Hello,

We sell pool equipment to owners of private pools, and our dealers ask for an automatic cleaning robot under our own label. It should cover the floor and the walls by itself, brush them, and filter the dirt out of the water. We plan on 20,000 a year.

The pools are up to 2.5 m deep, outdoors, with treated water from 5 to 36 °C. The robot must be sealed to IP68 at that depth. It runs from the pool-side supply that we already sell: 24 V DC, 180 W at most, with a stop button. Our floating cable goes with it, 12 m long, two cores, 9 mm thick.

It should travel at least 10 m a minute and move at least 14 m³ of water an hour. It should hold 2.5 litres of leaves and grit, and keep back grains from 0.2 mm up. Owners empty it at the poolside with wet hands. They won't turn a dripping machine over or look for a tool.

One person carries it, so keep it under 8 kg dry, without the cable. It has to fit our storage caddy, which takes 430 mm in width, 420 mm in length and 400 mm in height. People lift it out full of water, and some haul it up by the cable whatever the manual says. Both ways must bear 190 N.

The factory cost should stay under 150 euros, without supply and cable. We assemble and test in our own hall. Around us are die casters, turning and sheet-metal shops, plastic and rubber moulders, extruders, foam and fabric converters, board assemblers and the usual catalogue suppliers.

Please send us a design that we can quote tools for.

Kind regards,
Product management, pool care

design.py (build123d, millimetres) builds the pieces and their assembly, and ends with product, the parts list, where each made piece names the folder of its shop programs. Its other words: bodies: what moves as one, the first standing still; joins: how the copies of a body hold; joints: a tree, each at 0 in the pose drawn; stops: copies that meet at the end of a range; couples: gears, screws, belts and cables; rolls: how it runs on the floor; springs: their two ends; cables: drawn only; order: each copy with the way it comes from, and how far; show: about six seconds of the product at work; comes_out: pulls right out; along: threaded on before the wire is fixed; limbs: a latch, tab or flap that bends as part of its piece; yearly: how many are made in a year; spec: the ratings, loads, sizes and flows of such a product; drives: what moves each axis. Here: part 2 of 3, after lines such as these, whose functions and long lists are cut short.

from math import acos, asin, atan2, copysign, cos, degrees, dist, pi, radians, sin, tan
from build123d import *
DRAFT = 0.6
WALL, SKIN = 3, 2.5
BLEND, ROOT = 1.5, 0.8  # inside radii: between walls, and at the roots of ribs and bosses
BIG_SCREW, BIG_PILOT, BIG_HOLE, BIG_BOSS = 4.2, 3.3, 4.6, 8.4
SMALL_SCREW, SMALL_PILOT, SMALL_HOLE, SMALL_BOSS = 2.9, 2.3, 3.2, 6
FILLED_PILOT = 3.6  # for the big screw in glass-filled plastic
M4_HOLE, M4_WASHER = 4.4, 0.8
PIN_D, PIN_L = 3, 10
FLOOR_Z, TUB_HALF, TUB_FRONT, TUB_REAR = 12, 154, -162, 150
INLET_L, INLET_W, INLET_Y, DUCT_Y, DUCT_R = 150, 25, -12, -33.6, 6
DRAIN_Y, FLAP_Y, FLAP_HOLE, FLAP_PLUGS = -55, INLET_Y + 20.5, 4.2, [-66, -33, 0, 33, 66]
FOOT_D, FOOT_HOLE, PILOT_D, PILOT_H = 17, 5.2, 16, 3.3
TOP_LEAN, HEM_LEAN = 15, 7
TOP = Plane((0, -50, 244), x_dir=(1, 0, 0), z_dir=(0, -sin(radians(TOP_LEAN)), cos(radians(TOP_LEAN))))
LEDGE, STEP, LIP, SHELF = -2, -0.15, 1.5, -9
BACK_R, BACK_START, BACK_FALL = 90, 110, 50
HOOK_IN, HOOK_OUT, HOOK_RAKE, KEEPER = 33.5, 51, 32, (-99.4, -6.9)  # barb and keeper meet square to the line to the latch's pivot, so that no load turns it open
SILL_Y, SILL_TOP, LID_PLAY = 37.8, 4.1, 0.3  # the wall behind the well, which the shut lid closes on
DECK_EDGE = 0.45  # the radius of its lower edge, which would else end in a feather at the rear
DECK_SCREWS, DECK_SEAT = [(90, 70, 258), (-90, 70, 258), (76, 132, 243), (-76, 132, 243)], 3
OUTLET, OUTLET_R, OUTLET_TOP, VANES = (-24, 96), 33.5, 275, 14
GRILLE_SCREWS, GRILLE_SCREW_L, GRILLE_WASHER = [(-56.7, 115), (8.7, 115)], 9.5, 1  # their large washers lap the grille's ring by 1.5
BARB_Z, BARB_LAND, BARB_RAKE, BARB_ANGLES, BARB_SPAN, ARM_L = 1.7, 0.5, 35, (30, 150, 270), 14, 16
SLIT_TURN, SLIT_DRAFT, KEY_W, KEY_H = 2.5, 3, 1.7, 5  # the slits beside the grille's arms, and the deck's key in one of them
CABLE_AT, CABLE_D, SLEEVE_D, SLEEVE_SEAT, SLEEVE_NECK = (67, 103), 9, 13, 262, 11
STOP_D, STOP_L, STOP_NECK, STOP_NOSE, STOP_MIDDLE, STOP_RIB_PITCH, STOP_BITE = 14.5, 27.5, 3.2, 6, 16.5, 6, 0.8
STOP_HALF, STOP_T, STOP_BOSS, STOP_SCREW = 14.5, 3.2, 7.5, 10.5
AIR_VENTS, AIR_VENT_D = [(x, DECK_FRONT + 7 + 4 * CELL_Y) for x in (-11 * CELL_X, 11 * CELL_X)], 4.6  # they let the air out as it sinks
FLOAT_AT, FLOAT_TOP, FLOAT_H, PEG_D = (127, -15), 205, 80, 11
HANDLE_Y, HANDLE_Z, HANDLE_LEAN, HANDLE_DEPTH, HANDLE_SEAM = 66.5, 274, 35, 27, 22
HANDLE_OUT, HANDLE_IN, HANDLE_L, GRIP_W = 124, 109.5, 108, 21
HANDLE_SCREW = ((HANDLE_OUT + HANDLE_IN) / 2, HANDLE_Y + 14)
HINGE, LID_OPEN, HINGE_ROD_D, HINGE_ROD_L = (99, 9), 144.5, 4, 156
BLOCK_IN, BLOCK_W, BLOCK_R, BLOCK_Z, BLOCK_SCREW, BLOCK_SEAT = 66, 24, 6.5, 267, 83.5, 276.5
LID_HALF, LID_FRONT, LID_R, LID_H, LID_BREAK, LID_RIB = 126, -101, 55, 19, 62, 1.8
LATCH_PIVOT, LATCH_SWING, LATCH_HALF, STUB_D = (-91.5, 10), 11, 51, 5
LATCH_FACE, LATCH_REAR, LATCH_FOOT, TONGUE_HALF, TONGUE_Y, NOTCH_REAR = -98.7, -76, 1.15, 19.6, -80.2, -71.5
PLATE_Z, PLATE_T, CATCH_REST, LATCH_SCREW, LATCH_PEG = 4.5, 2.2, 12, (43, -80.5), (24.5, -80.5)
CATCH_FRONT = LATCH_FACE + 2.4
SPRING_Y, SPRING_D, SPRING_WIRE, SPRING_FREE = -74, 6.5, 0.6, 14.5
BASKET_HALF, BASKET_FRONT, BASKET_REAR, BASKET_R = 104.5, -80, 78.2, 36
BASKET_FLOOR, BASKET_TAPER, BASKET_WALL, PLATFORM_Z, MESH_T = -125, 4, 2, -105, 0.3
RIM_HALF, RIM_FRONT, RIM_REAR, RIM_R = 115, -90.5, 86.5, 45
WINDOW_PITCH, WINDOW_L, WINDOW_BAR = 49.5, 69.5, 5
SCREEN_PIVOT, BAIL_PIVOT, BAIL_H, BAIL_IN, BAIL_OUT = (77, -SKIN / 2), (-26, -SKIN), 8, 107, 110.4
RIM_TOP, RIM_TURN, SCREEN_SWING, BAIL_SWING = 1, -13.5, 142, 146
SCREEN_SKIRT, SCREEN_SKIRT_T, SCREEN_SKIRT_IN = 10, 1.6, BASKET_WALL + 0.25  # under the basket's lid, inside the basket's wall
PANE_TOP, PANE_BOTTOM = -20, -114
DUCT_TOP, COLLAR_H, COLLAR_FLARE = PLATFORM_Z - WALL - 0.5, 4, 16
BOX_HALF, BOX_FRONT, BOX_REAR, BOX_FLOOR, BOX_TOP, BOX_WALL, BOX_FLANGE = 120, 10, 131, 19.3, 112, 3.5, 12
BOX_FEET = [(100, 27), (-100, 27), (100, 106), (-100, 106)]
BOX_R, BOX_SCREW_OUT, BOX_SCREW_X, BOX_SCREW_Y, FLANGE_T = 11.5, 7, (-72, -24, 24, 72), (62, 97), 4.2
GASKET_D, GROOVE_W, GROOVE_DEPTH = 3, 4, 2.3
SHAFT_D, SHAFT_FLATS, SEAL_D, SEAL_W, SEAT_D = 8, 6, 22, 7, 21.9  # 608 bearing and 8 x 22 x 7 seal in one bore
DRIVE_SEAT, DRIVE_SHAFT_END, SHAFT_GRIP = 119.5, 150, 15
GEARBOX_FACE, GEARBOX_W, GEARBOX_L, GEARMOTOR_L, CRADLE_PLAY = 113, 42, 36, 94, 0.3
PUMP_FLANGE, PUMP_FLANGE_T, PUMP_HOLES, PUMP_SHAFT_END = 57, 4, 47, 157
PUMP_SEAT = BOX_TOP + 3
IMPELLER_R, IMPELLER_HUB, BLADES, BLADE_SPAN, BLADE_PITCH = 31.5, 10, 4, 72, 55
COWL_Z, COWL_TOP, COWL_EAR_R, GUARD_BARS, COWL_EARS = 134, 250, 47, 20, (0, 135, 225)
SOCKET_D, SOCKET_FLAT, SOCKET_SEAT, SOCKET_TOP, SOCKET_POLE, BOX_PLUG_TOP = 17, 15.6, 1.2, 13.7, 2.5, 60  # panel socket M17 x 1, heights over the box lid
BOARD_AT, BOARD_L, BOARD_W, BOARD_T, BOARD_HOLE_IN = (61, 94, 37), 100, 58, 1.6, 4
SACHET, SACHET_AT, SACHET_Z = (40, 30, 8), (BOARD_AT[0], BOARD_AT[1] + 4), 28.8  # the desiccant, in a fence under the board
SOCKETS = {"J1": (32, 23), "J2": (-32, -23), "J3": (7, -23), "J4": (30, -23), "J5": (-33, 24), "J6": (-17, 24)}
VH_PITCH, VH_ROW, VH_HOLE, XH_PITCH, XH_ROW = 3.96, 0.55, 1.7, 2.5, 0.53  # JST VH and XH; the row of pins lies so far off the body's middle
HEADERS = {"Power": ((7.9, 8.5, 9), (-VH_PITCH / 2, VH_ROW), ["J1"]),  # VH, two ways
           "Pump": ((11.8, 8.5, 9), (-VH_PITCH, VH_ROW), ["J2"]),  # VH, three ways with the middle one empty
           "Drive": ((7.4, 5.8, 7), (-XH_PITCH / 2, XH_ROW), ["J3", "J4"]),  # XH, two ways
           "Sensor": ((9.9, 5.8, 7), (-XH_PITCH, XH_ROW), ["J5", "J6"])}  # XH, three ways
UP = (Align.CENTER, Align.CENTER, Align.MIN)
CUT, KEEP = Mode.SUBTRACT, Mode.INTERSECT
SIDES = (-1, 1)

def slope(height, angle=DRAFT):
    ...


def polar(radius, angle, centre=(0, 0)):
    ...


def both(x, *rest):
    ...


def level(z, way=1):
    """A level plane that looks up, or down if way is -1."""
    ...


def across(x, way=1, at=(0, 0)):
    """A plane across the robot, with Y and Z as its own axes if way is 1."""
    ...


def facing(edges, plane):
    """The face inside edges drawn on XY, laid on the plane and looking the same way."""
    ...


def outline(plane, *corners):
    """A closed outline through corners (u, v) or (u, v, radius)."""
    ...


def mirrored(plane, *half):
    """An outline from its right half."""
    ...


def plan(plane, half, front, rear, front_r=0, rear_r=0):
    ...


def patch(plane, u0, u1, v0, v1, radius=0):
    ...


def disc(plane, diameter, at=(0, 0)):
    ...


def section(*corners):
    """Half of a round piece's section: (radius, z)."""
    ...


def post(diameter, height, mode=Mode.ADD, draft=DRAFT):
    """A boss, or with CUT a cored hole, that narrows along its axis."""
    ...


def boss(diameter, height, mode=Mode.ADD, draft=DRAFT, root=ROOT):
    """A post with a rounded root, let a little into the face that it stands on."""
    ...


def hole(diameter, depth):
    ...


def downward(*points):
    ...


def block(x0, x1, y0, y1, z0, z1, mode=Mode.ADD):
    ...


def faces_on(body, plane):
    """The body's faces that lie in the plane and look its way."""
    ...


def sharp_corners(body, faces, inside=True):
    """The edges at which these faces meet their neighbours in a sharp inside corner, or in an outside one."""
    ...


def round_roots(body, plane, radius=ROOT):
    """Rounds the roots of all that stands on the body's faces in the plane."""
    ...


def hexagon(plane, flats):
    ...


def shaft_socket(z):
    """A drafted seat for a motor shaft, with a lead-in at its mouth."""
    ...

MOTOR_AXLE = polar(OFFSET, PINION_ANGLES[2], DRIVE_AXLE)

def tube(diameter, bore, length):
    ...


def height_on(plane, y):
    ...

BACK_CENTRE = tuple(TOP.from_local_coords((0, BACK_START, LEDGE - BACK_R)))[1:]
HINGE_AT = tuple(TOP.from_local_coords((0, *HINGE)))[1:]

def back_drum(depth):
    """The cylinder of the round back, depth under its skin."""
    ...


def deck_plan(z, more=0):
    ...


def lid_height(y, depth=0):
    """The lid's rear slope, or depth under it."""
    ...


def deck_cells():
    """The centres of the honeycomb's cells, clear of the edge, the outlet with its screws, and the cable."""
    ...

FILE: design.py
def make_deck():
    cell = outline(Plane.XY, (0, -3.2), (3.9, -1.7), (3.9, 1.7), (0, 3.2), (-3.9, 1.7), (-3.9, -1.7))
    collar = OUTLET_TOP - COWL_TOP - WALL
    back = lambda y: asin((y - BACK_CENTRE[0]) / BACK_R)
    spots = [Location((x, y, BACK_CENTRE[1] + BACK_R * cos(back(y))), (-degrees(back(y)), 0, 0)) for x, y in deck_cells()]
    with BuildPart() as deck:
        extrude(deck_plan(280), -65, taper=DRAFT)
        add(back_drum(0), mode=KEEP)
        add(back_drum(SKIN), mode=CUT)
        fillet(deck.faces().filter_by(GeomType.CYLINDER).sort_by(SortBy.AREA)[-2:].sort_by(Axis.Z)[0].edges(), DECK_EDGE)
        for place, diameter, height, mode in ((Pos(*OUTLET, COWL_TOP + WALL), 2 * OUTLET_R + 5, collar, CUT), (downward((*OUTLET, OUTLET_TOP))[0], 2 * OUTLET_R + 5, collar, KEEP),
                                              (Pos(*CABLE_AT, SLEEVE_SEAT), SLEEVE_D + 4.5, SLEEVE_NECK, CUT)):
            with BuildPart():  # collars, drafted away from the plate
                with Locations(place):
                    post(diameter, height)
                add(back_drum(SKIN / 2), mode=mode)
        fillet(sharp_corners(deck, deck.faces().sort_by(SortBy.AREA)[-2:]), ROOT)
        for x, y, z in DECK_SCREWS:
            with BuildPart():
                with Locations((x, y, z)):
                    post(BIG_BOSS - 0.4, 25, draft=-DRAFT)
                add(back_drum(1), mode=KEEP)
        with Locations(*DECK_SCREWS):
            post(BIG_PILOT + 0.1, 11.5, CUT)
        with BuildPart():  # bosses beside the outlet's collar, for the grille's screws
            with Locations(*[(*at, COWL_TOP + WALL) for at in GRILLE_SCREWS]):
                post(BIG_BOSS, collar)
            add(back_drum(SKIN / 2), mode=CUT)
        with Locations(*downward(*[(*at, OUTLET_TOP) for at in GRILLE_SCREWS])):
            post(BIG_PILOT + 0.1, GRILLE_SCREW_L - GRILLE_WASHER + 0.5, CUT)
        add([Solid.extrude(spot * Pos(0, 0, -0.4) * cell, (0, 0, 2)) for spot in spots], mode=CUT)
        with Locations((*OUTLET, COWL_TOP + WALL)):
            post(2 * OUTLET_R + 0.6, OUTLET_TOP - COWL_TOP, CUT, -DRAFT)
        with Locations(*downward((*OUTLET, OUTLET_TOP))):
            post(2 * OUTLET_R + 2.3, 1.3, CUT, 30)
        key = patch(level(COWL_TOP + WALL), OUTLET_R - 1.2, OUTLET_R + 1.2, -KEY_W / 2, KEY_W / 2)  # it keeps the jet's swirl from spinning the grille
        extrude(Pos(*OUTLET) * key.rotate(Axis.Z, BARB_ANGLES[-1] - SLIT_TURN), KEY_H, taper=SLIT_DRAFT)
        with Locations((*CABLE_AT, SLEEVE_SEAT)):
            post(SLEEVE_D, 12, CUT)
        with Locations(*downward(*[(*at, 280) for at in AIR_VENTS])):
            hole(AIR_VENT_D, 15)
    return deck.part


def arm_slits():
    slit = patch(Plane.XY, OUTLET_R - 3.5, OUTLET_R + 1.2, -1.3, 1.3)
    return [Solid.extrude_taper(slit.rotate(Axis.Z, angle + turn), (0, 0, ARM_L), SLIT_DRAFT) for angle in BARB_ANGLES for turn in (-SLIT_TURN, BARB_SPAN + SLIT_TURN)]


def make_grille():
    """It stands on the cowl. Three barbs, each on a spring arm of its ring, snap under the deck's collar.
    Their backs are ramps, which catch on a cowl that stands high, and let the grille be pulled off to clear the impeller, once its two screws are out."""
    top, ring, crest = OUTLET_TOP - COWL_TOP, 18.5, BARB_Z + BARB_LAND

    def vane(line, z, half):
        a, b = [[polar(r, turn + side * degrees(half / r)) for r, turn in line[::side]] for side in SIDES]
        return facing([Edge.make_three_point_arc(*a), Edge.make_line(a[2], b[0]), Edge.make_three_point_arc(*b), Edge.make_line(b[2], a[0])], level(z))

    with BuildPart() as grille:
        revolve(section((OUTLET_R - 1.7, 0), (OUTLET_R + 0.1, 0), (OUTLET_R + 0.1, BARB_Z), (OUTLET_R - 0.2, top), (OUTLET_R - 1.85, top), (OUTLET_R - 2, top - WALL)), Axis.Z)
        barb = section((OUTLET_R - 1, 0), (OUTLET_R + 0.1, 0), (OUTLET_R + 1, BARB_Z), (OUTLET_R + 1, crest), (OUTLET_R - 1, crest + slope(2, BARB_RAKE)))
        for angle in BARB_ANGLES:
            revolve(barb.rotate(Axis.Z, angle), Axis.Z, BARB_SPAN)
        add(arm_slits(), mode=CUT)
        revolve(section((ring - 0.7, top - WALL), (ring + 0.7, top - WALL), (ring + 0.6, top), (ring - 0.6, top)), Axis.Z)
        with Locations((0, 0, top - WALL)):
            post(7, WALL, draft=2)
        for count, line in ((VANES, [(ring, 0), (26, -7), (OUTLET_R - 1, -18)]), (VANES // 2, [(3, 35), (11, 15), (ring, 0)])):
            blade = loft([vane(line, top - WALL, 0.9), vane(line, top, 0.75)], mode=Mode.PRIVATE)
            with PolarLocations(0, count):
                add(blade)
    return grille.part


def make_cable_sleeve():
    """It snaps through shell and deck from below, and slides on the cable. The cable's stop snaps into its cup, and a pull goes by its flange into the shell."""
    bore, neck, nose, bead, barb = CABLE_D / 2 + 0.15, SLEEVE_D / 2, STOP_D / 2, -WALL - STOP_NECK, SLEEVE_NECK + 0.1
    cup = [(nose + 0.05, -WALL), (nose + 0.1, bead), (nose - 0.4, bead - 0.1), (nose - 0.4, bead - 0.9), (nose + 0.4, bead - 2.2), (neck + 2.9, bead - 2.2)]
    with BuildPart() as sleeve:
        revolve(section((bore + 0.2, -WALL), *cup, (neck + 3, -WALL), (neck + 3, 0), (neck, 0), (neck - 0.12, barb), (neck + 0.5, barb),
                        (neck + 0.5, barb + 0.7), (bore + 1, barb + 5.9), (bore, barb + 5.9)), Axis.Z)
    return sleeve.part


def make_cable_stop():
    """Two of these are screwed face to face, and their ribs bite into the cable's jacket. The cable runs along Y"""
    bore, nose = CABLE_D / 2, STOP_D / 2
    channel = [corner for at in (STOP_MIDDLE + k * STOP_RIB_PITCH for k in (-1, 0, 1))
               for corner in ((bore, at - 1), (bore - STOP_BITE, at - 0.3), (bore - STOP_BITE, at + 0.3), (bore, at + 1))]
    with BuildPart() as stop:
        revolve(outline(Plane.XY, (0, 0), (nose - 0.6, 0), (nose, 1), (nose, STOP_NECK - 0.1), (nose - 0.5, STOP_NECK - 0.05), (nose - 0.5, STOP_NECK + 1.1),
                        (nose, STOP_NECK + 2), (nose, STOP_L), (0, STOP_L)), Axis.Y)
        split(bisect_by=Plane.XY, keep=Keep.TOP)
        extrude(plan(Plane.XY, STOP_HALF, STOP_NOSE, STOP_L - 0.5, 3, 3), STOP_T, taper=1)
        for y in (STOP_MIDDLE - 5.5, STOP_MIDDLE + 5.5):
            extrude(mirrored(Plane.XZ.offset(-y), (STOP_HALF - 1, 1), (STOP_HALF - 1, STOP_T), (bore - 1, bore + 1.6)), 0.9, both=True)
        with Locations((STOP_SCREW, STOP_MIDDLE)):
            post(SMALL_BOSS + 0.4, STOP_BOSS)
            post(SMALL_PILOT + 0.2, STOP_BOSS, CUT)
        with Locations((-STOP_SCREW, STOP_MIDDLE)):
            post(SMALL_HOLE + 0.1, STOP_T, CUT)
        revolve(outline(Plane.XY, (0, 0), (bore + 0.5, 0), (bore, 0.8), *channel, (bore, STOP_L - 0.8), (bore + 0.5, STOP_L), (0, STOP_L)), Axis.Y, mode=CUT)
    return stop.part


def make_float():
    """Closed-cell foam, pressed onto a peg high in the shell"""
    with BuildPart() as foam:
        extrude(plan(Plane.XY, 15, -45, 45, 6, 6), -FLOAT_H, taper=1)
        with Locations(*downward((0, 0, 0))):
            post(PEG_D + 2 * slope(30) - 0.5, 30, CUT)
    return foam.part


def handle_plane(depth):
    """A plane that leans back, depth behind the handle's face."""
    return Plane((0, HANDLE_Y + depth, HANDLE_Z), x_dir=(1, 0, 0), z_dir=(0, *polar(1, 180 - HANDLE_LEAN)))


def handle_outline(depth, inset=0, floor=0):
    lean = radians(HANDLE_LEAN)
    rise = inset / cos(lean)
    foot, top, grip = floor / cos(lean), HANDLE_L - rise, HANDLE_L - GRIP_W + rise
    right = [(HANDLE_IN - 7 + inset, grip, 10 + inset), (HANDLE_IN + inset, 30, 150 + inset), (HANDLE_IN + inset, foot), (HANDLE_OUT - inset, foot),
             (HANDLE_OUT - 2 - inset, 76 - rise / 3, 40 - inset), (98 - inset / 2, top, 14 - inset)]
    return mirrored(handle_plane(depth), *right)


def round_face(bow, which, radius, floor=0):
    """Rounds the bow's front (0) or rear (-1) face, but not at its feet."""
    face = bow.faces().filter_by(GeomType.PLANE).sort_by(SortBy.AREA)[-2:].sort_by(Axis.Y)[which]
    fillet([edge for edge in face.edges() if edge.center().Z > HANDLE_Z + floor + 1], radius)


def make_handle():
    """A channel, open to the rear; a nut slides into a T-slot in each foot."""
    x, y = HANDLE_SCREW
    with BuildPart() as handle:
        loft([handle_outline(HANDLE_SEAM), handle_outline(0, 0.5)])
        round_face(handle, 0, 3)
        with BuildPart(mode=CUT) as channel:
            loft([handle_outline(HANDLE_SEAM, WALL, WALL), handle_outline(WALL + 0.6, WALL + 0.35, WALL)])
            round_face(channel, 0, BLEND, WALL)
            for side in SIDES:
                foot = Plane((side * x, HANDLE_Y, HANDLE_Z), x_dir=(-1, 0, 0), z_dir=(0, 1, 0))
                cheeks = [outline(foot, *[(near * u, v) for u, v in ((3.5, 0), (7.7, 0), (7.7, 10), (2.05, 10), (2.05, 8.1), (3.5, 8.1))]) for near in SIDES]
                extrude(cheeks, 19.5, taper=DRAFT, mode=CUT)
                extrude(patch(foot, -0.9, 0.9, 0, 8), y - HANDLE_Y - 4.3, taper=DRAFT, mode=CUT)
        with Locations(*both(x, y, HANDLE_Z)):
            hole(M4_HOLE, WALL + 0.3)
    return handle.part


def make_handle_back():
    """Welded onto the handle, to close it; a tongue locates it, and two fingers shut the nuts in."""
    with BuildPart() as back:
        loft([handle_outline(HANDLE_SEAM, 0, 0.1), handle_outline(HANDLE_DEPTH, 0.3, 0.15)])
        round_face(back, -1, 2)
        loft([handle_outline(HANDLE_SEAM, WALL + 0.1, WALL + 0.1), handle_outline(HANDLE_SEAM - 1.5, WALL + 0.3, WALL + 0.3)])
        loft([handle_outline(HANDLE_SEAM - 1.5, 4.2, 4.2), handle_outline(HANDLE_DEPTH - WALL, 4.5, 4.5)], mode=CUT)
        for side in SIDES:
            with BuildPart():
                root = Plane((side * HANDLE_SCREW[0], HANDLE_SCREW[1] + 15.2, HANDLE_Z), x_dir=(1, 0, 0), z_dir=(0, -1, 0))
                extrude(patch(root, -0.9, 0.9, WALL + 0.5, WALL + 4), 10.8, taper=DRAFT)
    return back.part


# Clear lid, hinges and latch

SKIRT_END = [(82, -1), (110, -1), (110, 11.3), (96, 11.3)]  # where the skirt is cut back, to swing clear


def lid_side(depth):
    """All under the lid's rear slope, or depth under it."""
    return Solid.extrude(outline(across(-140), (-120, -5), (130, -5), (130, lid_height(130, depth)), (-120, lid_height(-120, depth))), (280, 0, 0))


def lid_body(depth):
    """The lid with its raised middle, or with depth the room in it."""
    top = LID_H - depth
    crown = lambda z, inset: mirrored(level(z), (73.5 - inset, -66 + inset, 28 - inset), (78.5 - inset, 0, 300), (78.5 - inset, 100))
    with BuildPart() as body:
        loft([plan(level(-depth), LID_HALF - depth * 0.78, LID_FRONT + depth * 0.58, 130, LID_R - depth), plan(level(top), 121 - depth * 0.78, -90 + depth * 0.58, 130, 48 - depth)])
        fillet([edge for edge in body.faces().sort_by(Axis.Z)[-1].edges() if edge.center().Y < 129], 5.5 - depth)
        loft([crown(top, depth / 2), crown(top + 2, depth / 2 + 2)])
        add(lid_side(depth), mode=KEEP)
    return body.part


def latch_gap(z, rear, more=0):
    """The lid's notch for the latch, round the tongue that the spring bears on."""
    side, tongue = LATCH_HALF + 0.4 + more, TONGUE_HALF - more
    return mirrored(level(z), (side, -135), (side, rear + more), (tongue, rear + more), (tongue, TONGUE_Y + more))


def make_lid():
    """Its skirt, its rear rib and the ledges behind the latch close the suction side to within a few tenths."""
    notch, inner, knuckle_in = LATCH_HALF + 0.4, LID_H - SKIN, BLOCK_IN - 4.8
    rib = lambda z, more: mirrored(level(z), (105 + more, -74 - more, 38 + more), (105 + more, 69 + more / 2), (86 + more, 90 + more))
    with BuildPart() as ribs:
        loft([rib(LID_RIB, 0.8), rib(LID_H, 1)])
        loft([rib(LID_RIB, -0.8), rib(LID_H, -1)], mode=CUT)
        extrude(outline(across(-130), (80, 0), (80, LID_RIB), (88.5, 11.2), (100, 11.2), (100, 0)), 260, mode=CUT)  # it runs out in a low bar at each hinge
        block(-knuckle_in, knuckle_in, 82, 100, 0, LID_H, CUT)
        block(-notch - 1, notch + 1, -90, -60, 0, LID_H, CUT)
        for side in SIDES:
            extrude(patch(level(LID_RIB), side * (notch - 1), side * (notch + 2), -110, NOTCH_REAR + 2), LID_H, taper=-DRAFT)
            extrude(patch(level(13.5), side * (TONGUE_HALF - 1.8), side * (TONGUE_HALF + 0.1), TONGUE_Y + 1, NOTCH_REAR), 6)
            extrude(patch(level(13.5), side * (TONGUE_HALF - 1.8), side * (TONGUE_HALF - 0.2), NOTCH_REAR, -65), 6)
            extrude(patch(level(LATCH_PIVOT[1]), side * (TONGUE_HALF - 1.8), side * notch, LATCH_REAR + 0.6, NOTCH_REAR + 1.8), 9, taper=-DRAFT)  # the catch rests on this ledge
        extrude(plan(level(SILL_TOP + LID_PLAY), BLOCK_IN - 0.8, 93.6, 95.3), 10, taper=-DRAFT)
        with Locations((0, 0, inner)):
            Cone(4.5, 6.5, 2, align=UP)
    with BuildPart() as room:
        add(lid_body(SKIN))
        add(ribs.part, mode=CUT)
    with BuildPart() as lid:
        add(lid_body(0))
        add(room.part, mode=CUT)
        block(-140, 140, HINGE[0], 140, -1, 25, CUT)
        for side in SIDES:
            extrude(outline(across(side * BLOCK_IN), *SKIRT_END), side * 70, mode=CUT)
            block(side * (BLOCK_IN - 0.6), side * (BLOCK_IN + BLOCK_W + 0.6), 92.5, 110, 0, 25, CUT)
            knuckle = outline(across(side * (BLOCK_IN - 0.6)), (93.6, 13), (94, HINGE[1] - 4.6, 3), (HINGE[0] + 4.6, HINGE[1] - 4.6, 4.4), (HINGE[0] + 4.6, 13.9, 4.4), (HINGE[0], 13.9))
            extrude(knuckle, -side * 4.2)
        with Locations(across(-BLOCK_IN, 1, HINGE)):
            hole(HINGE_ROD_D + 0.3, 2 * BLOCK_IN)
        for reach in (LID_H, -LID_H):
            extrude(latch_gap(LATCH_PIVOT[1], LATCH_REAR + 0.7), reach, taper=-DRAFT, mode=CUT)
        extrude(latch_gap(CATCH_REST, NOTCH_REAR, slope(CATCH_REST - LATCH_PIVOT[1])), LID_H, taper=-DRAFT, mode=CUT)
        with Locations(*[across(side * (notch + 1), -side, LATCH_PIVOT) for side in SIDES]):
            Cylinder(STUB_D / 2, 6.5, align=UP)
        with Locations(*downward((0, SPRING_Y, inner))):
            post(SPRING_D - 2 * SPRING_WIRE - 0.5, 1.2, draft=20)
        vents = [(x + a, y + b) for x, y in ((-101, 89), (0, 86), (101, 89)) for a in (-1.6, 1.6) for b in (-1.6, 1.6)]
        with Locations(*[(x, y, 11) for x, y in vents]):
            hole(1.3, 6)
        with Locations(*both(25, -26, inner)):
            hole(2, 6)
    return lid.part


def make_hinge_block():
    """One shape for both sides: its inner end holds the rod down on a saddle of the shell, the screw sits near its outer end."""
    axis, screw, seat = HINGE_AT[1] - BLOCK_Z, BLOCK_SCREW - BLOCK_IN, BLOCK_SEAT - BLOCK_Z
    arch = lambda x, r: facing([Edge.make_line((-r - 0.25, 0), (r + 0.25, 0)), Edge.make_line((r + 0.25, 0), polar(r, 2, (0, axis))),
                                Edge.make_three_point_arc(*[polar(r, a, (0, axis)) for a in (2, 90, 178)]), Edge.make_line(polar(r, 178, (0, axis)), (-r - 0.25, 0))], across(x))
    ends = lambda inset: outline(Plane.XZ.offset(-10), (inset, 0), (BLOCK_W - inset, 0), (BLOCK_W - inset - 0.25, 20), (inset + 0.25, 20))
    with BuildPart() as room:
        extrude(arch(0, BLOCK_R - 2), BLOCK_W)
        extrude(ends(2.6), 20, mode=KEEP)
        extrude(patch(level(seat - 2), screw - 5.2, BLOCK_W, -10, 10), 10, taper=-DRAFT, mode=CUT)
    with BuildPart() as hinge:
        extrude(arch(0, BLOCK_R), BLOCK_W)
        extrude(ends(0), 20, mode=KEEP)
        fillet([edge for edge in hinge.faces().sort_by(Axis.X)[-1].edges() if edge.center().Z > 1], 4)
        add(room.part, mode=CUT)
        with Locations((screw, 0, seat)):
            post(7, 10, CUT, -1)
        with Locations(*downward((screw, 0, seat))):
            hole(SMALL_HOLE, 2)
        half = HINGE_ROD_D / 2 + 0.05
        extrude(outline(across(0), (-half - 0.12, 0), (half + 0.12, 0), (half, axis + half, half - 0.05), (-half, axis + half, half - 0.05)), 4, mode=CUT)
    return hinge.part


def make_hinge_rod():
    return tube(HINGE_ROD_D, 0, HINGE_ROD_L)


def barb_top(y):
    """The barb's raked face, 0.5 clear of the keeper's."""
    return y, KEEPER[1] - 0.6 + (KEEPER[0] - y) * tan(radians(HOOK_RAKE))


BARB_TIP = barb_top(LATCH_FACE - 2.9)


def make_latch_plate():
    """The blue plate with two hooks that catch under the keepers in the shell's front rim."""
    top, back, (tip_y, tip_z), ramp = PLATE_Z + PLATE_T, LATCH_FACE + 2.2, BARB_TIP, 13.5
    with BuildPart() as plate:
        extrude(mirrored(level(PLATE_Z), (LATCH_HALF, back - 1), (LATCH_HALF, LATCH_REAR, 1.5), (18, LATCH_REAR, 1.5), (18, -83, 1)), PLATE_T)
        wall = [(LATCH_FACE + 0.15, LATCH_FOOT), (back, LATCH_FOOT - 0.4), (back + 0.1, PLATE_Z, ROOT), (back + 1.2, PLATE_Z), (back + 1.2, top), (back + 0.05, top, ROOT),
                (back - 0.1, 14), (LATCH_FACE + 0.4, 14)]
        nose = [(tip_y, tip_z - 0.4), (tip_y + slope(ramp, 15), tip_z - 0.4 - ramp), (back - 0.25, tip_z - 0.4 - ramp)]  # a ramp of 15 degrees, so that the lid pushes shut
        hook = [(LATCH_FACE + 0.15, LATCH_FOOT), barb_top(LATCH_FACE), BARB_TIP, *nose, (back, LATCH_FOOT - 0.4)]
        gusset = [(back - 0.5, PLATE_Z), (back - 0.5, -4.8), (-93, 2.4), (-82, 2.6), (-81, PLATE_Z)]
        fins = [(wall, -LATCH_HALF, LATCH_HALF, LATCH_FOOT - 0.4, 14)]
        fins += [(profile, side * HOOK_IN, side * end, PLATE_Z, -26) for side in SIDES for profile, end in ((hook, HOOK_OUT), (gusset, HOOK_IN + 1.8))]
        for profile, x0, x1, root, height in fins:
            with BuildPart():
                extrude(patch(level(root), x0, x1, -110, -70), height, taper=0.8)
                extrude(outline(across(-60), *profile), 120, mode=KEEP)
        for side in SIDES:
            block(side * (LATCH_HALF - 1.8), side * LATCH_HALF, LATCH_PIVOT[0] - 2.4, LATCH_PIVOT[0] + 2.4, top, LATCH_PIVOT[1] - STUB_D / 2 - 0.15)
        with Locations(*both(*LATCH_SCREW, PLATE_Z)):
            hole(SMALL_HOLE, PLATE_T)
        with Locations(*both(*LATCH_PEG, PLATE_Z)):
            hole(2.7, PLATE_T)
    return plate.part


def catch_relief(side):
    """The bearing for a stub of the lid; behind it the catch's side is cut back, to pass over the stub."""
    (y, z), low, half = LATCH_PIVOT, PLATE_Z + PLATE_T - 1, STUB_D / 2 + 0.15
    return outline(across(side * 46.2), (y - half - 0.1, low), (-69, low), (-70, CATCH_REST), (-79, CATCH_REST), (-79.5, z - 0.5), (y + half + 0.05, z - 0.5),
                   (y + half, z + half, half - 0.1), (y - half, z + half, half - 0.1))


def make_catch():
    """The black finger paddle; screwed to the plate, the two close round the lid's stubs. Its tail takes the spring; pulling its tab frees the hooks and lifts the lid."""
    low, top, front, wall = PLATE_Z + PLATE_T, LID_H - 1, CATCH_FRONT, 1.8
    swing, (pivot_y, pivot_z) = radians(LATCH_SWING), LATCH_PIVOT
    stop = pivot_z + (LID_H - SKIN - pivot_z - (-70 - pivot_y) * sin(swing)) / cos(swing)
    shape = lambda inset: mirrored(level(low), (LATCH_HALF - inset, front + inset), (LATCH_HALF - inset, LATCH_REAR - inset), (TONGUE_HALF + 0.4 + inset, LATCH_REAR - inset),
                                   (TONGUE_HALF + 0.4 + inset, TONGUE_Y - 0.3 - inset))
    with BuildPart() as catch:
        extrude(shape(0), top - low, taper=DRAFT)
        extrude(shape(wall), top - low - 2, taper=DRAFT, mode=CUT)
        round_roots(catch, level(top - 2, -1), wall / 2)
        extrude(outline(across(-60), (front - 1, low), (front + ROOT, low), (front - 1, low + ROOT + 1)), 120, mode=CUT)  # clear of the plate's rounded corner
        with Locations(*downward(*both(*LATCH_SCREW, top - 2))):
            post(SMALL_BOSS + 0.2, top - 2 - low)
        with Locations(*downward(*both(*LATCH_PEG, top - 2))):
            post(3, top - 2 - low)
        with Locations(*both(*LATCH_SCREW, low)):
            post(SMALL_PILOT + 0.05, top - 2 - low, CUT)
        with Locations(*downward(*both(*LATCH_PEG, low))):
            post(2.5, PLATE_T + 0.4, draft=2)
        block(-16, 16, -82.3, -68, PLATE_Z + 0.1, low + 0.3)
        extrude(plan(level(top), 18, pivot_y - 2, pivot_y, 0.9, 0.9), 7, taper=1.5)  # over the pivot, so that a push on it doesn't hold the hooks
        round_roots(catch, level(top))
        for side in SIDES:
            extrude(patch(level(PLATE_Z - 2), side * 9, side * 16, -79.5, -69.9), stop - PLATE_Z + 2, taper=DRAFT)
            extrude(patch(level(stop), side * 10.6, side * 14.4, -77.9, -71.5), PLATE_Z - stop, taper=DRAFT, mode=CUT)
            block(side * 46.2, side * (LATCH_HALF - 0.2), LATCH_REAR - 1, NOTCH_REAR - 0.7, CATCH_REST, CATCH_REST + 2)
            extrude(catch_relief(side), side * 6, mode=CUT)
        with Locations((0, SPRING_Y, low + 0.3)):
            post(SPRING_D - 2 * SPRING_WIRE - 0.5, 1.2, draft=20)
    return catch.part


SPRING_SEAT = PLATE_Z + PLATE_T + 0.3
SPRING_L = LID_H - SKIN - SPRING_SEAT


def make_latch_spring():
    return tube(SPRING_D, SPRING_D - 2 * SPRING_WIRE, SPRING_L)


# Filter basket

def basket_plan(z, inset):
    inset += slope(SHELF - z, BASKET_TAPER)
    return plan(level(z), BASKET_HALF - inset, BASKET_FRONT + inset, BASKET_REAR - inset, BASKET_R - inset, 13 - inset)


def pane_plane(normal, distance):
    """The inside of one of the basket's walls: u along it, v up it from the flange, looking in."""
    out, lean = Vector(*normal), radians(BASKET_TAPER)
    return Plane(out * (distance - BASKET_WALL) + Vector(0, 0, SHELF), x_dir=out.cross(Vector(0, 0, 1)), z_dir=out * -cos(lean) + Vector(0, 0, sin(lean)))


# Each wall's plane, the span of its mesh, and how many windows stand side by side
PANES = {"front": (pane_plane((0, -1), -BASKET_FRONT), -68, 68, 3), "rear": (pane_plane((0, 1), BASKET_REAR), -90, 90, 4),
         "left": (pane_plane((-1, 0), BASKET_HALF), -43, 64, 2), "right": (pane_plane((1, 0), BASKET_HALF), -64, 43, 2)}
PANE_H, PANE_LAP = PANE_TOP - PANE_BOTTOM + 6, 3


def pane_place(wall):
    plane, start, end, _ = PANES[wall]
    return plane.location * Pos((start + end) / 2, (PANE_TOP + PANE_BOTTOM) / 2 - SHELF, -MESH_T)


def rim_plan(z, inset):
    return mirrored(level(z), (RIM_HALF - inset, RIM_FRONT + inset, RIM_R - inset), (RIM_HALF - inset, RIM_REAR - 9.5 - 0.4 * inset), (RIM_HALF - 10 - 0.4 * inset, RIM_REAR - inset))


EYE_IN = BAIL_OUT + 0.4

def make_basket():
    flange, floor, wall = SHELF + BASKET_WALL, BASKET_FLOOR + SKIN, BASKET_WALL
    platform = lambda inset: plan(level(BASKET_FLOOR), INLET_L / 2 + 9.5 - inset, INLET_Y - 24.5 + inset, INLET_Y + 31 - inset, 7 - inset, 7 - inset)
    duct = SKIN - slope(height_on(TOP.offset(DUCT_TOP), DUCT_Y) - FLOOR_Z)
    deep, middle = (INLET_W / 2 + 1 + duct) / cos(radians(TOP_LEAN)), TOP.to_local_coords(Vector(0, DUCT_Y, height_on(TOP.offset(DUCT_TOP), DUCT_Y))).Y
    collar = lambda more: plan(level(PLATFORM_Z - WALL), INLET_L / 2 + 1.5 + duct + more, middle - deep - more, middle + deep + more, DUCT_R + more, DUCT_R + more)
    with BuildPart() as rim:
        extrude(rim_plan(SHELF, 0), 12, taper=DRAFT)
        extrude(rim_plan(SHELF + 12, wall), -10, taper=DRAFT, mode=CUT)
        block(-120, 120, -100, 80, RIM_TOP, 5, CUT)
        block(-120, 120, RIM_TURN + 0.5, 67, flange, 5, CUT)
        extrude([patch(level(flange), x - 19.5, x + 19.5, BASKET_REAR + 0.8, RIM_REAR - 2.5, 1) for x in (-64.5, -21.5, 21.5, 64.5)], -wall, mode=CUT)  # the top filter's water goes down here
        for side in SIDES:
            for y in (RIM_TURN, 65.5):  # where the rim turns in
                extrude(patch(level(flange), side * (BASKET_HALF + 0.5), side * (RIM_HALF - 0.1), y, y + wall), RIM_TOP - flange, taper=DRAFT)
            extrude(patch(level(flange), side * 111.2, side * (RIM_HALF - 0.1), -2, 62), LID_H - SKIN - 0.5 - flange, taper=DRAFT)  # side grips
            extrude(patch(level(flange), side * 106, side * 108.5, -3, 48), RIM_TOP - flange, taper=DRAFT)
            for y, z in (BAIL_PIVOT, SCREEN_PIVOT):  # eyes for the pins
                extrude(patch(level(flange), side * EYE_IN, side * (RIM_HALF - 0.8), y - 4.2, min(y + 4.2, 78)), z + 3.5 - flange, taper=DRAFT)
            extrude(patch(level(flange), side * EYE_IN, side * 112.2, 76, 80), SCREEN_PIVOT[1] + 3.5 - flange, taper=DRAFT)
            y, z = BAIL_PIVOT  # the inner cheek for the bail's pin, and the ramp that the bail stops on
            extrude(patch(level(flange), side * (BASKET_HALF - 1), side * (BAIL_IN - 0.3), y - 4.2, y + 4.2), z - flange, taper=DRAFT)
            extrude(patch(level(z), side * (BASKET_HALF + 0.3), side * (BAIL_IN - 0.35), y - 4.15, y + 4.15), 3.5, taper=DRAFT)
            with BuildPart():
                extrude(patch(level(flange), side * (BAIL_IN + 0.2), side * (BAIL_OUT - 0.4), y + 4.6, RIM_TURN + 1), RIM_TOP - flange, taper=DRAFT)
                split(bisect_by=Plane((0, RIM_TURN, RIM_TOP), z_dir=(0, *polar(1, 270 - BAIL_SWING))), keep=Keep.BOTTOM)
    with BuildPart() as basket:
        extrude(basket_plan(SHELF, 0), BASKET_FLOOR - SHELF, taper=BASKET_TAPER)
        extrude(basket_plan(SHELF, 0), -SKIN - SHELF, taper=DRAFT)
        add(rim.part)
        with BuildPart(mode=CUT):
            extrude(basket_plan(SHELF, wall), floor - SHELF, taper=BASKET_TAPER)
            extrude(basket_plan(SHELF, wall), -SKIN - SHELF, taper=-DRAFT)
            extrude(platform(0), PLATFORM_Z - BASKET_FLOOR, taper=1, mode=CUT)
        extrude(platform(wall), PLATFORM_Z - WALL - BASKET_FLOOR, taper=1, mode=CUT)
        extrude(collar(2.2), -COLLAR_H, taper=1)  # it closes round the duct's top, and centres on it
        extrude(collar(0.05), -COLLAR_H, taper=-COLLAR_FLARE, mode=CUT)
        extrude(plan(level(PLATFORM_Z), INLET_L / 2, INLET_Y - INLET_W / 2, INLET_Y + INLET_W / 2, 3, 3), -WALL, mode=CUT)
        with Locations(*downward(*[(x, FLAP_Y, PLATFORM_Z) for x in FLAP_PLUGS])):
            hole(FLAP_HOLE, WALL)
        for name, (_, start, end, count) in PANES.items():
            wide, high = (end - start - 2 * PANE_LAP + WINDOW_BAR) / count, (PANE_H - 2 * PANE_LAP + WINDOW_BAR) / 2
            windows = [patch(Plane(pane_place(name)), u + WINDOW_BAR / 2, u + wide - WINDOW_BAR / 2, v + WINDOW_BAR / 2, v + high - WINDOW_BAR / 2, 2)
                       for u in [(k - count / 2) * wide for k in range(count)] for v in (-high, 0)]
            out = Vector(-PANES[name][0].z_dir.X, -PANES[name][0].z_dir.Y).normalized()
            extrude(windows, WALL, dir=out, mode=CUT)
            add(pane_place(name) * mesh(end - start, PANE_H), mode=CUT)
        with Locations(*[across(side * (BASKET_HALF + 0.2), side, at) for side in SIDES for at in (BAIL_PIVOT, SCREEN_PIVOT)]):
            hole(PIN_D - 0.1, PIN_L + 2)
    return basket.part


def mesh(width, height, front_r=2, rear_r=2, rear=None):
    with BuildPart(mode=Mode.PRIVATE) as cloth:
        extrude(plan(Plane.XY, width / 2, -height / 2, rear or height / 2, front_r, rear_r), MESH_T)
    return cloth.part


def make_front_mesh():
    return mesh(PANES["front"][2] - PANES["front"][1], PANE_H)


def make_rear_mesh():
    return mesh(PANES["rear"][2] - PANES["rear"][1], PANE_H)


def make_side_mesh():
    return mesh(PANES["left"][2] - PANES["left"][1], PANE_H)


def make_lid_mesh():
    """At the rear it ends just inside the lid's skirt."""
    return mesh(4 * WINDOW_PITCH + 1, 2 * WINDOW_L + WINDOW_BAR + 6, 31, 8, BASKET_REAR - SCREEN_SKIRT_IN - SCREEN_SKIRT_T - 0.1)


def make_basket_lid():
    """The clear lid's rib keeps it down. Its skirt runs all round: it stiffens the edges against the pressure on a dirty mesh, and shuts the gap that is left.
    Forced past its stop, its open knuckles come off their pins."""
    mouth = lambda z, inset: Pos(0, 0, z - SHELF) * basket_plan(SHELF, SCREEN_SKIRT_IN + inset)
    reach, pivot_y = WINDOW_L + WINDOW_BAR / 2, SCREEN_PIVOT[0]
    with BuildPart() as lid:
        extrude(plan(level(-SKIN), BASKET_HALF, BASKET_FRONT, pivot_y, BASKET_R), SKIN)
        with Locations(across(-BASKET_HALF, 1, SCREEN_PIVOT)):
            Cylinder(SKIN / 2, 2 * BASKET_HALF, align=UP)
        with BuildSketch():
            with GridLocations(WINDOW_PITCH, WINDOW_L + WINDOW_BAR, 4, 2):
                RectangleRounded(WINDOW_PITCH - WINDOW_BAR, WINDOW_L, 2)
            add(plan(Plane.XY, 2 * WINDOW_PITCH - WINDOW_BAR / 2 + 0.01, -reach - 0.01, reach + 1, 28), mode=KEEP)
            with Locations(*both(97, reach)):
                RectangleRounded(25, 26, 10, mode=CUT)
            with Locations((0, -reach)):
                RectangleRounded(22, 27, 10.9, mode=CUT)
        extrude(amount=-SKIN, mode=CUT)
        with BuildPart():
            extrude(mouth(-SKIN, 0), -SCREEN_SKIRT, taper=2.5)
            extrude(mouth(-SKIN, SCREEN_SKIRT_T), -SCREEN_SKIRT, taper=-DRAFT, mode=CUT)
        extrude([patch(Plane.XY, side * 27, side * 49, -79, -73.5, 1.5) for side in SIDES], 1.5)  # thumb tabs
        with Locations(*downward((0, 0, 0))):
            post(4, 0.7, CUT, 45)
        extrude([outline(level(-SKIN), (side * BASKET_HALF, pivot_y - 7.5), (side * (BASKET_HALF + 4), pivot_y - 3), (side * (BASKET_HALF + 4), pivot_y), (side * BASKET_HALF, pivot_y))
                 for side in SIDES], SKIN)  # gussets for the knuckles
        with Locations(*[across(side * (BASKET_HALF + 4.5), -side, SCREEN_PIVOT) for side in SIDES]):
            Cylinder(2.9, 6.5, align=UP)
            hole(PIN_D + 0.25, 4.4)
        for side in SIDES:
            block(side * (BASKET_HALF + 0.1), side * RIM_HALF, pivot_y - PIN_D / 2 + 0.15, pivot_y + PIN_D / 2 - 0.15, SCREEN_PIVOT[1], SKIN, CUT)
    return lid.part


def make_basket_handle():
    """A bail that folds into the channel round the basket's front half."""
    (y, z), low = BAIL_PIVOT, BAIL_PIVOT[1] - BAIL_H / 2
    with BuildPart() as bail:
        extrude(plan(level(low), BAIL_OUT, -87.4, y, 42), BAIL_H, taper=DRAFT)
        extrude(plan(level(low + BAIL_H), BAIL_IN, -81.5, y + 1, 36.5), -BAIL_H, taper=DRAFT, mode=CUT)
        extrude(plan(level(low), 74, -85.2, -83.6, 0.7, 0.7), BAIL_H - WALL, taper=1, mode=CUT)
        with Locations(*[across(side * BAIL_IN, side, BAIL_PIVOT) for side in SIDES]):
            Cylinder(BAIL_H / 2 - 0.05, BAIL_OUT - BAIL_IN - 0.1, align=UP)
        with Locations(across(-RIM_HALF, 1, BAIL_PIVOT)):
            hole(PIN_D + 0.25, 2 * RIM_HALF)
    return bail.part


# Sealed motor unit and pump

PUMP_SCREWS = [(OUTLET[0] + a * PUMP_HOLES / 2, OUTLET[1] + b * PUMP_HOLES / 2) for a in SIDES for b in SIDES]
COWL_SCREWS = [polar(COWL_EAR_R, angle, OUTLET) for angle in COWL_EARS]
BOARD_HOLES = [(a * (BOARD_L / 2 - BOARD_HOLE_IN), b * (BOARD_W / 2 - BOARD_HOLE_IN)) for a in SIDES for b in SIDES]
BOARD_SCREWS = [(BOARD_AT[0] + x, BOARD_AT[1] + y) for x, y in BOARD_HOLES]
LID_TOP, GROOVE_FLOOR = BOX_TOP + BOX_WALL, BOX_TOP - GROOVE_DEPTH
BOX_CORNER = BOX_HALF - BOX_R
BOX_STATIONS = [  # where a screw stands beside the wall, and which way the wall looks there
    *[((x, y), way) for y, way in ((BOX_FRONT, 270), (BOX_REAR, 90)) for x in BOX_SCREW_X],
    *[((side * BOX_HALF, y), 90 - 90 * side) for side in SIDES for y in BOX_SCREW_Y],
    *[(polar(BOX_R, way - 45 * side * turn, (side * BOX_CORNER, y)), way - 45 * side * turn) for y, way, turn in ((BOX_FRONT + BOX_R, 270, -1), (BOX_REAR - BOX_R, 90, 1)) for side in SIDES]]
BOX_SCREWS = [polar(BOX_SCREW_OUT, way, at) for at, way in BOX_STATIONS]


def box_plan(z, more):
    return plan(level(z), BOX_HALF + more, BOX_FRONT - more, BOX_REAR + more, BOX_R + more, BOX_R + more)


def make_motor_box():
    """The flange runs unbroken under the gasket's groove, and a gusset ties each screw to the wall."""
    floor, flange, (y, z) = BOX_FLOOR + BOX_WALL, GROOVE_FLOOR - FLANGE_T, MOTOR_AXLE
    half, on_floor = GEARBOX_W / 2 + CRADLE_PLAY, Plane((*SACHET_AT, floor))
    fence = lambda more: plan(on_floor, SACHET[0] / 2 + more, -SACHET[1] / 2 - more, SACHET[1] / 2 + more, 2 + more, 2 + more)
    with BuildPart() as gusset:
        extrude(mirrored(level(flange).rotated((0, 0, -90)), (3.5, -2), (3.5, -1), (1.3, 0.1, ROOT), (1.3, BOX_SCREW_OUT)), -16, taper=DRAFT)
        extrude(outline(Plane.XZ, (-2, flange), (BOX_SCREW_OUT, flange), (BOX_SCREW_OUT - 2.5, flange - 6), (-2, flange - 17)), 4, both=True, mode=KEEP)
        with Locations(*downward((BOX_SCREW_OUT, 0, flange))):
            boss(BIG_BOSS, 6, draft=1, root=0.5)
    with BuildPart() as collar:
        with Locations(*downward((0, 0, BOX_FLOOR))):
            post(PILOT_D + 4.4, PILOT_H, draft=1)
        with Locations((0, 0, BOX_FLOOR - PILOT_H)):
            post(PILOT_D + 0.1, PILOT_H, CUT, 1)
            post(PILOT_D + 1.5, 0.7, CUT, 45)
    with BuildPart() as room:
        extrude(box_plan(BOX_TOP, -BOX_WALL), floor - BOX_TOP, taper=0.8)
        with BuildPart(mode=CUT):  # cradles that take the square gearboxes' torque, and let them follow their shafts
            for x, in both(GEARBOX_FACE - 8) + both(GEARBOX_FACE - GEARBOX_L + 6):
                extrude(patch(level(floor), x - 1.4, x + 1.4, BOX_FRONT, y + half + 4), z + 10 - floor, taper=DRAFT)
            extrude(outline(across(-BOX_HALF), (y - half, z - half), (y + half, z - half), (y + half + 0.35, z + 11), (y - half - 0.35, z + 11)), 2 * BOX_HALF, mode=CUT)
        fillet([edge for edge in sharp_corners(room, room.faces(), False) if edge.bounding_box().min.Z < floor + 1], BLEND)
    with BuildPart() as pocket:
        extrude(fence(2.2), BOARD_AT[2] - 2 - floor, taper=1)
        extrude(fence(0.2), BOARD_AT[2] - 2 - floor, taper=-1, mode=CUT)
        extrude([patch(on_floor, x - 1, x + 1, -SACHET[1] / 2 - 1, SACHET[1] / 2 + 1) for x, in both(SACHET[0] / 4)], SACHET_Z - floor, taper=1)
        extrude(fence(3.5), -1)
        round_roots(pocket, on_floor)
    with BuildPart() as box:
        extrude(box_plan(BOX_TOP, 0), BOX_FLOOR - BOX_TOP, taper=0.8)
        fillet(box.faces().sort_by(Axis.Z)[0].edges(), 5)
        with Locations(*[across(side * (BOX_HALF - 2), side, MOTOR_AXLE) for side in SIDES]):
            post(SEAL_D + 7, DRIVE_SEAT + 2 * SEAL_W - BOX_HALF + 2, draft=1)
        fillet(sharp_corners(box, box.faces()), 1.2)
        extrude(box_plan(GROOVE_FLOOR, BOX_FLANGE), -FLANGE_T, taper=2)
        round_roots(box, level(flange, -1), BOX_WALL / 2)
        extrude(box_plan(GROOVE_FLOOR, GROOVE_W / 2 + 2.2), GROOVE_DEPTH, taper=2)  # the lid seats on this land and on the pads
        with Locations(*[(*at, GROOVE_FLOOR) for at in BOX_SCREWS]):
            post(BIG_BOSS, GROOVE_DEPTH, draft=2)
        with Locations(*[Location(at, way) for at, way in BOX_STATIONS]):
            add(gusset.part)
        with Locations(BOX_FEET[0]):  # a round and a long collar take the chassis' front feet
            add(collar.part)
        for side in SIDES:
            with BuildPart():
                with Locations((BOX_FEET[1][0] + side * 0.6, BOX_FEET[1][1])):
                    add(collar.part)
                split(bisect_by=across(BOX_FEET[1][0], side), keep=Keep.TOP)
        with Locations(*downward((0, (BOX_FRONT + BOX_REAR) / 2, BOX_FLOOR))):  # what is left of the sprue
            post(5.5, PILOT_H, draft=1)
        add(room.part, mode=CUT)
        add(pocket.part)
        with Locations(*[(*at, floor) for at in BOX_FEET]):
            boss(BIG_BOSS + 0.6, 10.5)
        with Locations(*[(*at, floor) for at in BOARD_SCREWS]):
            boss(SMALL_BOSS + 0.4, BOARD_AT[2] - floor)
        with BuildPart(mode=CUT) as groove:
            extrude(box_plan(BOX_TOP, GROOVE_W / 2), -GROOVE_DEPTH)
            extrude(box_plan(BOX_TOP, -GROOVE_W / 2), -GROOVE_DEPTH, mode=CUT)
            fillet(groove.faces().sort_by(Axis.Z)[0].edges(), 0.6)
        with Locations(*[across(side * DRIVE_SEAT, side, MOTOR_AXLE) for side in SIDES]):
            hole(SEAT_D, 2 * SEAL_W)
        with Locations(*[across(side * (DRIVE_SEAT + 2 * SEAL_W), -side, MOTOR_AXLE) for side in SIDES]):
            post(SEAL_D + 1, 0.6, CUT, 45)
            post(17.4, 2 * SEAL_W + 4.5, CUT, 1)
        with Locations(*downward(*[(*at, BOX_TOP) for at in BOX_SCREWS])):
            post(FILLED_PILOT, 11, CUT)
        with Locations(*[(*at, BOX_FLOOR) for at in BOX_FEET]):
            post(FILLED_PILOT, 11.5, CUT)
        with Locations(*downward(*[(*at, BOARD_AT[2]) for at in BOARD_SCREWS])):
            post(SMALL_PILOT + 0.2, BOARD_AT[2] - floor, CUT)
    return box.part


def make_gasket():
    """Round cord, about its middle plane. The lid squeezes it by 23 percent; it is drawn free"""
    path = box_plan(0, 0).outer_wire()
    with BuildPart() as gasket:
        sweep(disc(Plane(path @ 0, z_dir=path % 0), GASKET_D), path)
    return gasket.part


def make_box_lid():
    y, z = MOTOR_AXLE
    top, back = z + GEARBOX_W / 2 + CRADLE_PLAY, GEARBOX_FACE - GEARBOX_L - CRADLE_PLAY
    with BuildPart() as lid:
        extrude(box_plan(BOX_TOP, BOX_FLANGE), BOX_WALL, taper=2)
        with BuildPart():  # stiffening ribs
            extrude(box_plan(LID_TOP, 1), 6, taper=1)
            extrude(box_plan(LID_TOP + 6, -1), -6, taper=1, mode=CUT)
            extrude([patch(level(LID_TOP), x - 1.1, x + 1.1, BOX_FRONT, BOX_REAR) for x in (-85, 42, 92)], 5.5, taper=1)
            extrude(plan(level(LID_TOP), BOX_HALF, 49, 51.2), 5, taper=1)
        with Locations((*OUTLET, LID_TOP)):
            post(SEAL_D + 7, PUMP_SEAT + 2 * SEAL_W - LID_TOP, draft=1)
        round_roots(lid, level(LID_TOP))
        with BuildPart():  # the spigot that centres it in the box
            extrude(box_plan(BOX_TOP, -BOX_WALL - 0.3), -2.5)
            extrude(box_plan(BOX_TOP, -BOX_WALL - 2.1), -2.5, mode=CUT)
        for side in SIDES:  # ribs that hold each gearbox down, and hook behind it
            for at in (y - 15, y + 15):
                with BuildPart():
                    extrude(patch(level(BOX_TOP), side * (back - 5), side * (GEARBOX_FACE - 3), at - 1.2, at + 1.2), top - 6 - BOX_TOP, taper=DRAFT)
                    extrude(patch(level(top - 6), side * (back - 0.1), side * BOX_HALF, at - 5, at + 5), 6, taper=1, mode=CUT)
        fillet([edge for edge in sharp_corners(lid, faces_on(lid, level(BOX_TOP, -1))) if box_plan(BOX_TOP, -BOX_WALL - 1).is_inside(edge @ 0.5)], ROOT)
        guard = patch(level(LID_TOP), IMPELLER_R + 5.5, IMPELLER_R + 9.5, -1.1, 1.1)  # bars that keep fingers from the impeller
        extrude([Pos(*OUTLET) * guard.rotate(Axis.Z, (k + 0.5) * 360 / GUARD_BARS) for k in range(GUARD_BARS)], COWL_Z - 0.5 - LID_TOP, taper=1)
        with Locations(*[(*at, LID_TOP) for at in PUMP_SCREWS]):
            boss(BIG_BOSS + 0.4, 9.5)
        with Locations(*[(*at, LID_TOP) for at in COWL_SCREWS]):
            boss(BIG_BOSS + 0.4, COWL_Z - LID_TOP)
        with Locations((*OUTLET, PUMP_SEAT)):
            hole(SEAT_D, 2 * SEAL_W)
        with Locations(*downward((*OUTLET, PUMP_SEAT + 2 * SEAL_W))):
            post(SEAL_D + 1, 0.6, CUT, 45)
            post(17.4, 2 * SEAL_W + 4, CUT, 1)
        with Locations(*[(*at, BOX_TOP) for at in PUMP_SCREWS]):
            post(FILLED_PILOT, 10.5, CUT)
        with Locations(*downward(*[(*at, COWL_Z) for at in COWL_SCREWS])):
            post(FILLED_PILOT, COWL_Z - LID_TOP, CUT)
        with Locations(*downward(*[(*at, LID_TOP) for at in BOX_SCREWS])):
            post(BIG_HOLE + 0.3, BOX_WALL, CUT, 1)
        with BuildPart(mode=CUT):  # the panel socket's cut-out, with its flat
            with Locations(*downward((*CABLE_AT, LID_TOP))):
                post(SOCKET_D + 0.35, BOX_WALL, draft=1)
            extrude(patch(level(BOX_TOP), 0, BOX_HALF, CABLE_AT[1] + SOCKET_FLAT - SOCKET_D / 2 + 0.15, BOX_REAR), BOX_WALL, taper=1, mode=CUT)
    return lid.part


IMPELLER_H = SHAFT_GRIP + WALL


def blade_height(turn):
    """The middle of a blade, so far round from its leading edge. The blades are a left-hand screw: turned anticlockwise, seen from above, they lift the water."""
    return WALL + BLADE_PITCH * turn / 360


def blade_section(turn):
    return patch(Plane.XZ, IMPELLER_HUB - 1.5, IMPELLER_R, blade_height(turn) - 1.1, blade_height(turn) + 1.1).rotate(Axis.Z, -turn)


def under_blades():
    """All under the middle of the blades, and under the ramps that lead from each one's top to the next one's foot."""
    pitch, root, reach = 360 / BLADES, IMPELLER_HUB - 1.2, 2.5 * IMPELLER_R
    under = lambda turn, z: section((root, -30), (reach, -30), (reach, z), (root, z)).rotate(Axis.Z, -turn)
    with BuildPart(mode=Mode.PRIVATE) as sector:
        loft([under(BLADE_SPAN * k / 4, blade_height(BLADE_SPAN * k / 4)) for k in range(5)])
        loft([under(BLADE_SPAN, blade_height(BLADE_SPAN)), under(pitch, blade_height(0))])
    with BuildPart(mode=Mode.PRIVATE) as room:
        with PolarLocations(0, BLADES):
            add(sector.part)
    return room.part


def make_impeller():
    with BuildPart() as impeller:
        post(2 * IMPELLER_HUB + 0.04, IMPELLER_H, draft=-DRAFT)  # the hub is drafted both ways from the blades
        add(under_blades(), mode=KEEP)
        post(2 * IMPELLER_HUB, IMPELLER_H)
        blade = loft([blade_section(BLADE_SPAN * k / 4) for k in range(5)], mode=Mode.PRIVATE)
        with PolarLocations(0, BLADES):
            add(blade)
        revolve(section((6.2, IMPELLER_H), (6.4, SKIN), (7.7, SKIN), (7.9, IMPELLER_H)), Axis.Z, mode=CUT)
        shaft_socket(0)
        hole(M4_HOLE, IMPELLER_H)
    return impeller.part


def make_cowl():
    """A bell mouth round the impeller, and the duct up to the grille."""
    high, bore = COWL_TOP - COWL_Z, IMPELLER_R + 1
    top = bore - slope(high - 20, 0.55)
    with BuildPart() as cowl:
        revolve(section((bore + 5, 0), (bore + 7.5, 0), (bore + 7.5, 2.2), (bore + SKIN + 0.1, 6.5, 4), (top + SKIN, high), (top, high), (bore + 0.15, 4.7, 6)), Axis.Z)
        extrude([patch(Plane.XY, bore + 6, COWL_EAR_R + 5.5, -5.5, 5.5, 2).rotate(Axis.Z, angle) for angle in COWL_EARS], WALL)
        with Locations(*[polar(COWL_EAR_R, angle) for angle in COWL_EARS]):
            hole(BIG_HOLE, WALL)
    return cowl.part


def make_board():
    with BuildPart() as board:
        extrude(plan(Plane.XY, BOARD_L / 2, -BOARD_W / 2, BOARD_W / 2), BOARD_T)
        with Locations(*BOARD_HOLES):
            hole(SMALL_HOLE, BOARD_T)
        for _, first_pin, (name,) in (HEADERS["Power"], HEADERS["Pump"]):
            with Locations(SOCKETS[name]), Locations(*both(*first_pin)):
                hole(VH_HOLE, BOARD_T)
    return board.part


# Bought parts

def make_gearmotor():
    """Square planetary gearbox, motor and Hall sensor; the shaft leaves along Z from the face at 0."""
    with BuildPart() as motor:
        extrude(plan(Plane.XY, GEARBOX_W / 2, -GEARBOX_W / 2, GEARBOX_W / 2, 2, 2), -GEARBOX_L)
        revolve(section((0, -GEARMOTOR_L), (15, -GEARMOTOR_L), (15, 8 - GEARMOTOR_L), (18, 8 - GEARMOTOR_L, 1.5), (18, -GEARBOX_L), (11, -GEARBOX_L), (11, 2.4), (0, 2.4)), Axis.Z)
        with Locations((0, 0, -12)):
            hole(SHAFT_D + 0.04, 15)
    return motor.part


def motor_shaft(start, end):
    with BuildPart() as shaft:
        with Locations((0, 0, start)):
            Cylinder(SHAFT_D / 2, end - start, align=UP)
        chamfer(shaft.edges().sort_by(Axis.Z)[-1], 0.4)
        for side in SIDES:
            block(side * SHAFT_FLATS / 2, side * SHAFT_D, -SHAFT_D, SHAFT_D, end - SHAFT_GRIP - 0.5, end, CUT)
        with Locations(*downward((0, 0, end))):
            hole(4, 11)
    return shaft.part


def make_drive_shaft():
    return motor_shaft(-12, DRIVE_SHAFT_END - GEARBOX_FACE)


def make_pump_motor():
    with BuildPart() as motor:
        extrude(plan(Plane.XY, PUMP_FLANGE / 2, -PUMP_FLANGE / 2, PUMP_FLANGE / 2, 4, 4), -PUMP_FLANGE_T)
        revolve(section((0, -84), (9, -84), (9, -81), (26, -81, 3), (26, 0), (8.2, 0), (8.2, 2), (0, 2)), Axis.Z)
        with Locations(*downward(*[(x - OUTLET[0], y - OUTLET[1], 0) for x, y in PUMP_SCREWS])):
            hole(BIG_HOLE, PUMP_FLANGE_T)
        with Locations((0, 0, -70)):
            hole(SHAFT_D + 0.04, 72)
    return motor.part


def make_pump_shaft():
    return motor_shaft(-70, PUMP_SHAFT_END - BOX_TOP)


def make_outer_ring():
    with BuildPart() as ring:
        revolve(section((8.6, 0), (SEAL_D / 2, 0, 0.3), (SEAL_D / 2, SEAL_W, 0.3), (8.6, SEAL_W), (8.6, SEAL_W - 0.3), (6.3, SEAL_W - 0.3), (6.3, 0.3), (8.6, 0.3)), Axis.Z)
    return ring.part


def make_inner_ring():
    return tube(12.5, SHAFT_D, SEAL_W)


def make_shaft_seal():
    with BuildPart() as seal:
        revolve(section((SHAFT_D / 2, 0.6), (7, 0.6), (7.6, 0), (SEAL_D / 2, 0), (SEAL_D / 2, SEAL_W), (9, SEAL_W), (9, 2), (6, 2), (6, SEAL_W - 1), (SHAFT_D / 2, SEAL_W - 1)), Axis.Z)
    return seal.part


def make_box_socket():
    """Z starts on the box lid; the flange squeezes a flat gasket by a fifth."""
    barrel, flange = SOCKET_D / 2, SOCKET_SEAT + 2.5
    with BuildPart() as inlet:
        revolve(section((0, -9), (barrel, -9), (barrel, SOCKET_SEAT), (12, SOCKET_SEAT), (12, flange), (barrel, flange), (barrel, SOCKET_TOP), (6.25, SOCKET_TOP), (6.25, 5.7), (0, 5.7)), Axis.Z)
        block(-barrel, barrel, SOCKET_FLAT - barrel, barrel, -9, 0, CUT)
        with Locations(*both(SOCKET_POLE, 0, -13)):
            Cylinder(1, 24.5, align=UP)
        block(-1, 1, 5.2, 7, 5.7, SOCKET_TOP - 1)
    return inlet.part


def make_box_plug():
    """Its coupling ring is drawn in one with it"""
    barrel = SOCKET_D / 2
    with BuildPart() as plug:
        revolve(section((0, 6), (6.15, 6), (6.15, SOCKET_TOP), (barrel, SOCKET_TOP), (barrel, 4.7), (12.3, 4.7), (12.3, 21, 1), (9.5, 21), (9.5, 46), (10.5, 46),
                        (10.5, BOX_PLUG_TOP, 3), (CABLE_D / 2, BOX_PLUG_TOP), (CABLE_D / 2, 40), (0, 40)), Axis.Z)
        with Locations(*both(SOCKET_POLE, 0, 6)):
            hole(2, 7)
        block(-1.1, 1.1, 5.1, 7, 6, SOCKET_TOP - 0.5, CUT)
    return plug.part


def nut(flats, thread, height):
    with BuildPart() as piece:
        extrude(hexagon(Plane.XY, flats), height)
        hole(thread, height)
    return piece.part


def tapping_screw(diameter, length):
    head, high = 1.9 * diameter, 0.83 * diameter
    with BuildPart() as screw:
        revolve(section((0, -length), (0.1 * diameter, -length), (diameter / 2, 0.8 * diameter - length), (diameter / 2, 0), (head / 2, 0),
                        (head / 2, 0.58 * high), (0.33 * head, high), (0, high)), Axis.Z)
        with Locations((0, 0, high)):
            Box(0.5 * head, 0.12 * head, high, mode=CUT)
            Box(0.12 * head, 0.5 * head, high, mode=CUT)
    return screw.part


def socket_screw(length):
    with BuildPart() as screw:
        revolve(section((0, -length), (1.55, -length), (2, 0.5 - length), (2, 0), (3.5, 0), (3.5, 3.6), (3.15, 4), (0, 4)), Axis.Z)
        extrude(hexagon(level(1.8), 3), 2.2, mode=CUT)
    return screw.part


def make_pin():
    with BuildPart() as pin:
        Cylinder(PIN_D / 2, PIN_L, align=UP)
        chamfer(pin.edges().filter_by(GeomType.CIRCLE), 0.3)
    return pin.part


def make_desiccant():
    with BuildPart() as sachet:
        Box(*SACHET, align=UP)
        fillet(sachet.edges(), 3)
    return sachet.part


def socket(length, width, height):
    """A keyed header on the board."""
    with BuildPart() as header:
        Box(length, width, height, align=UP)
        block(1 - length / 2, length / 2 - 1, 1 - width / 2, width / 2 - 1, 2, height, CUT)
        block(-0.8, 0.8, 0, width, 3, height, CUT)
    return header.part
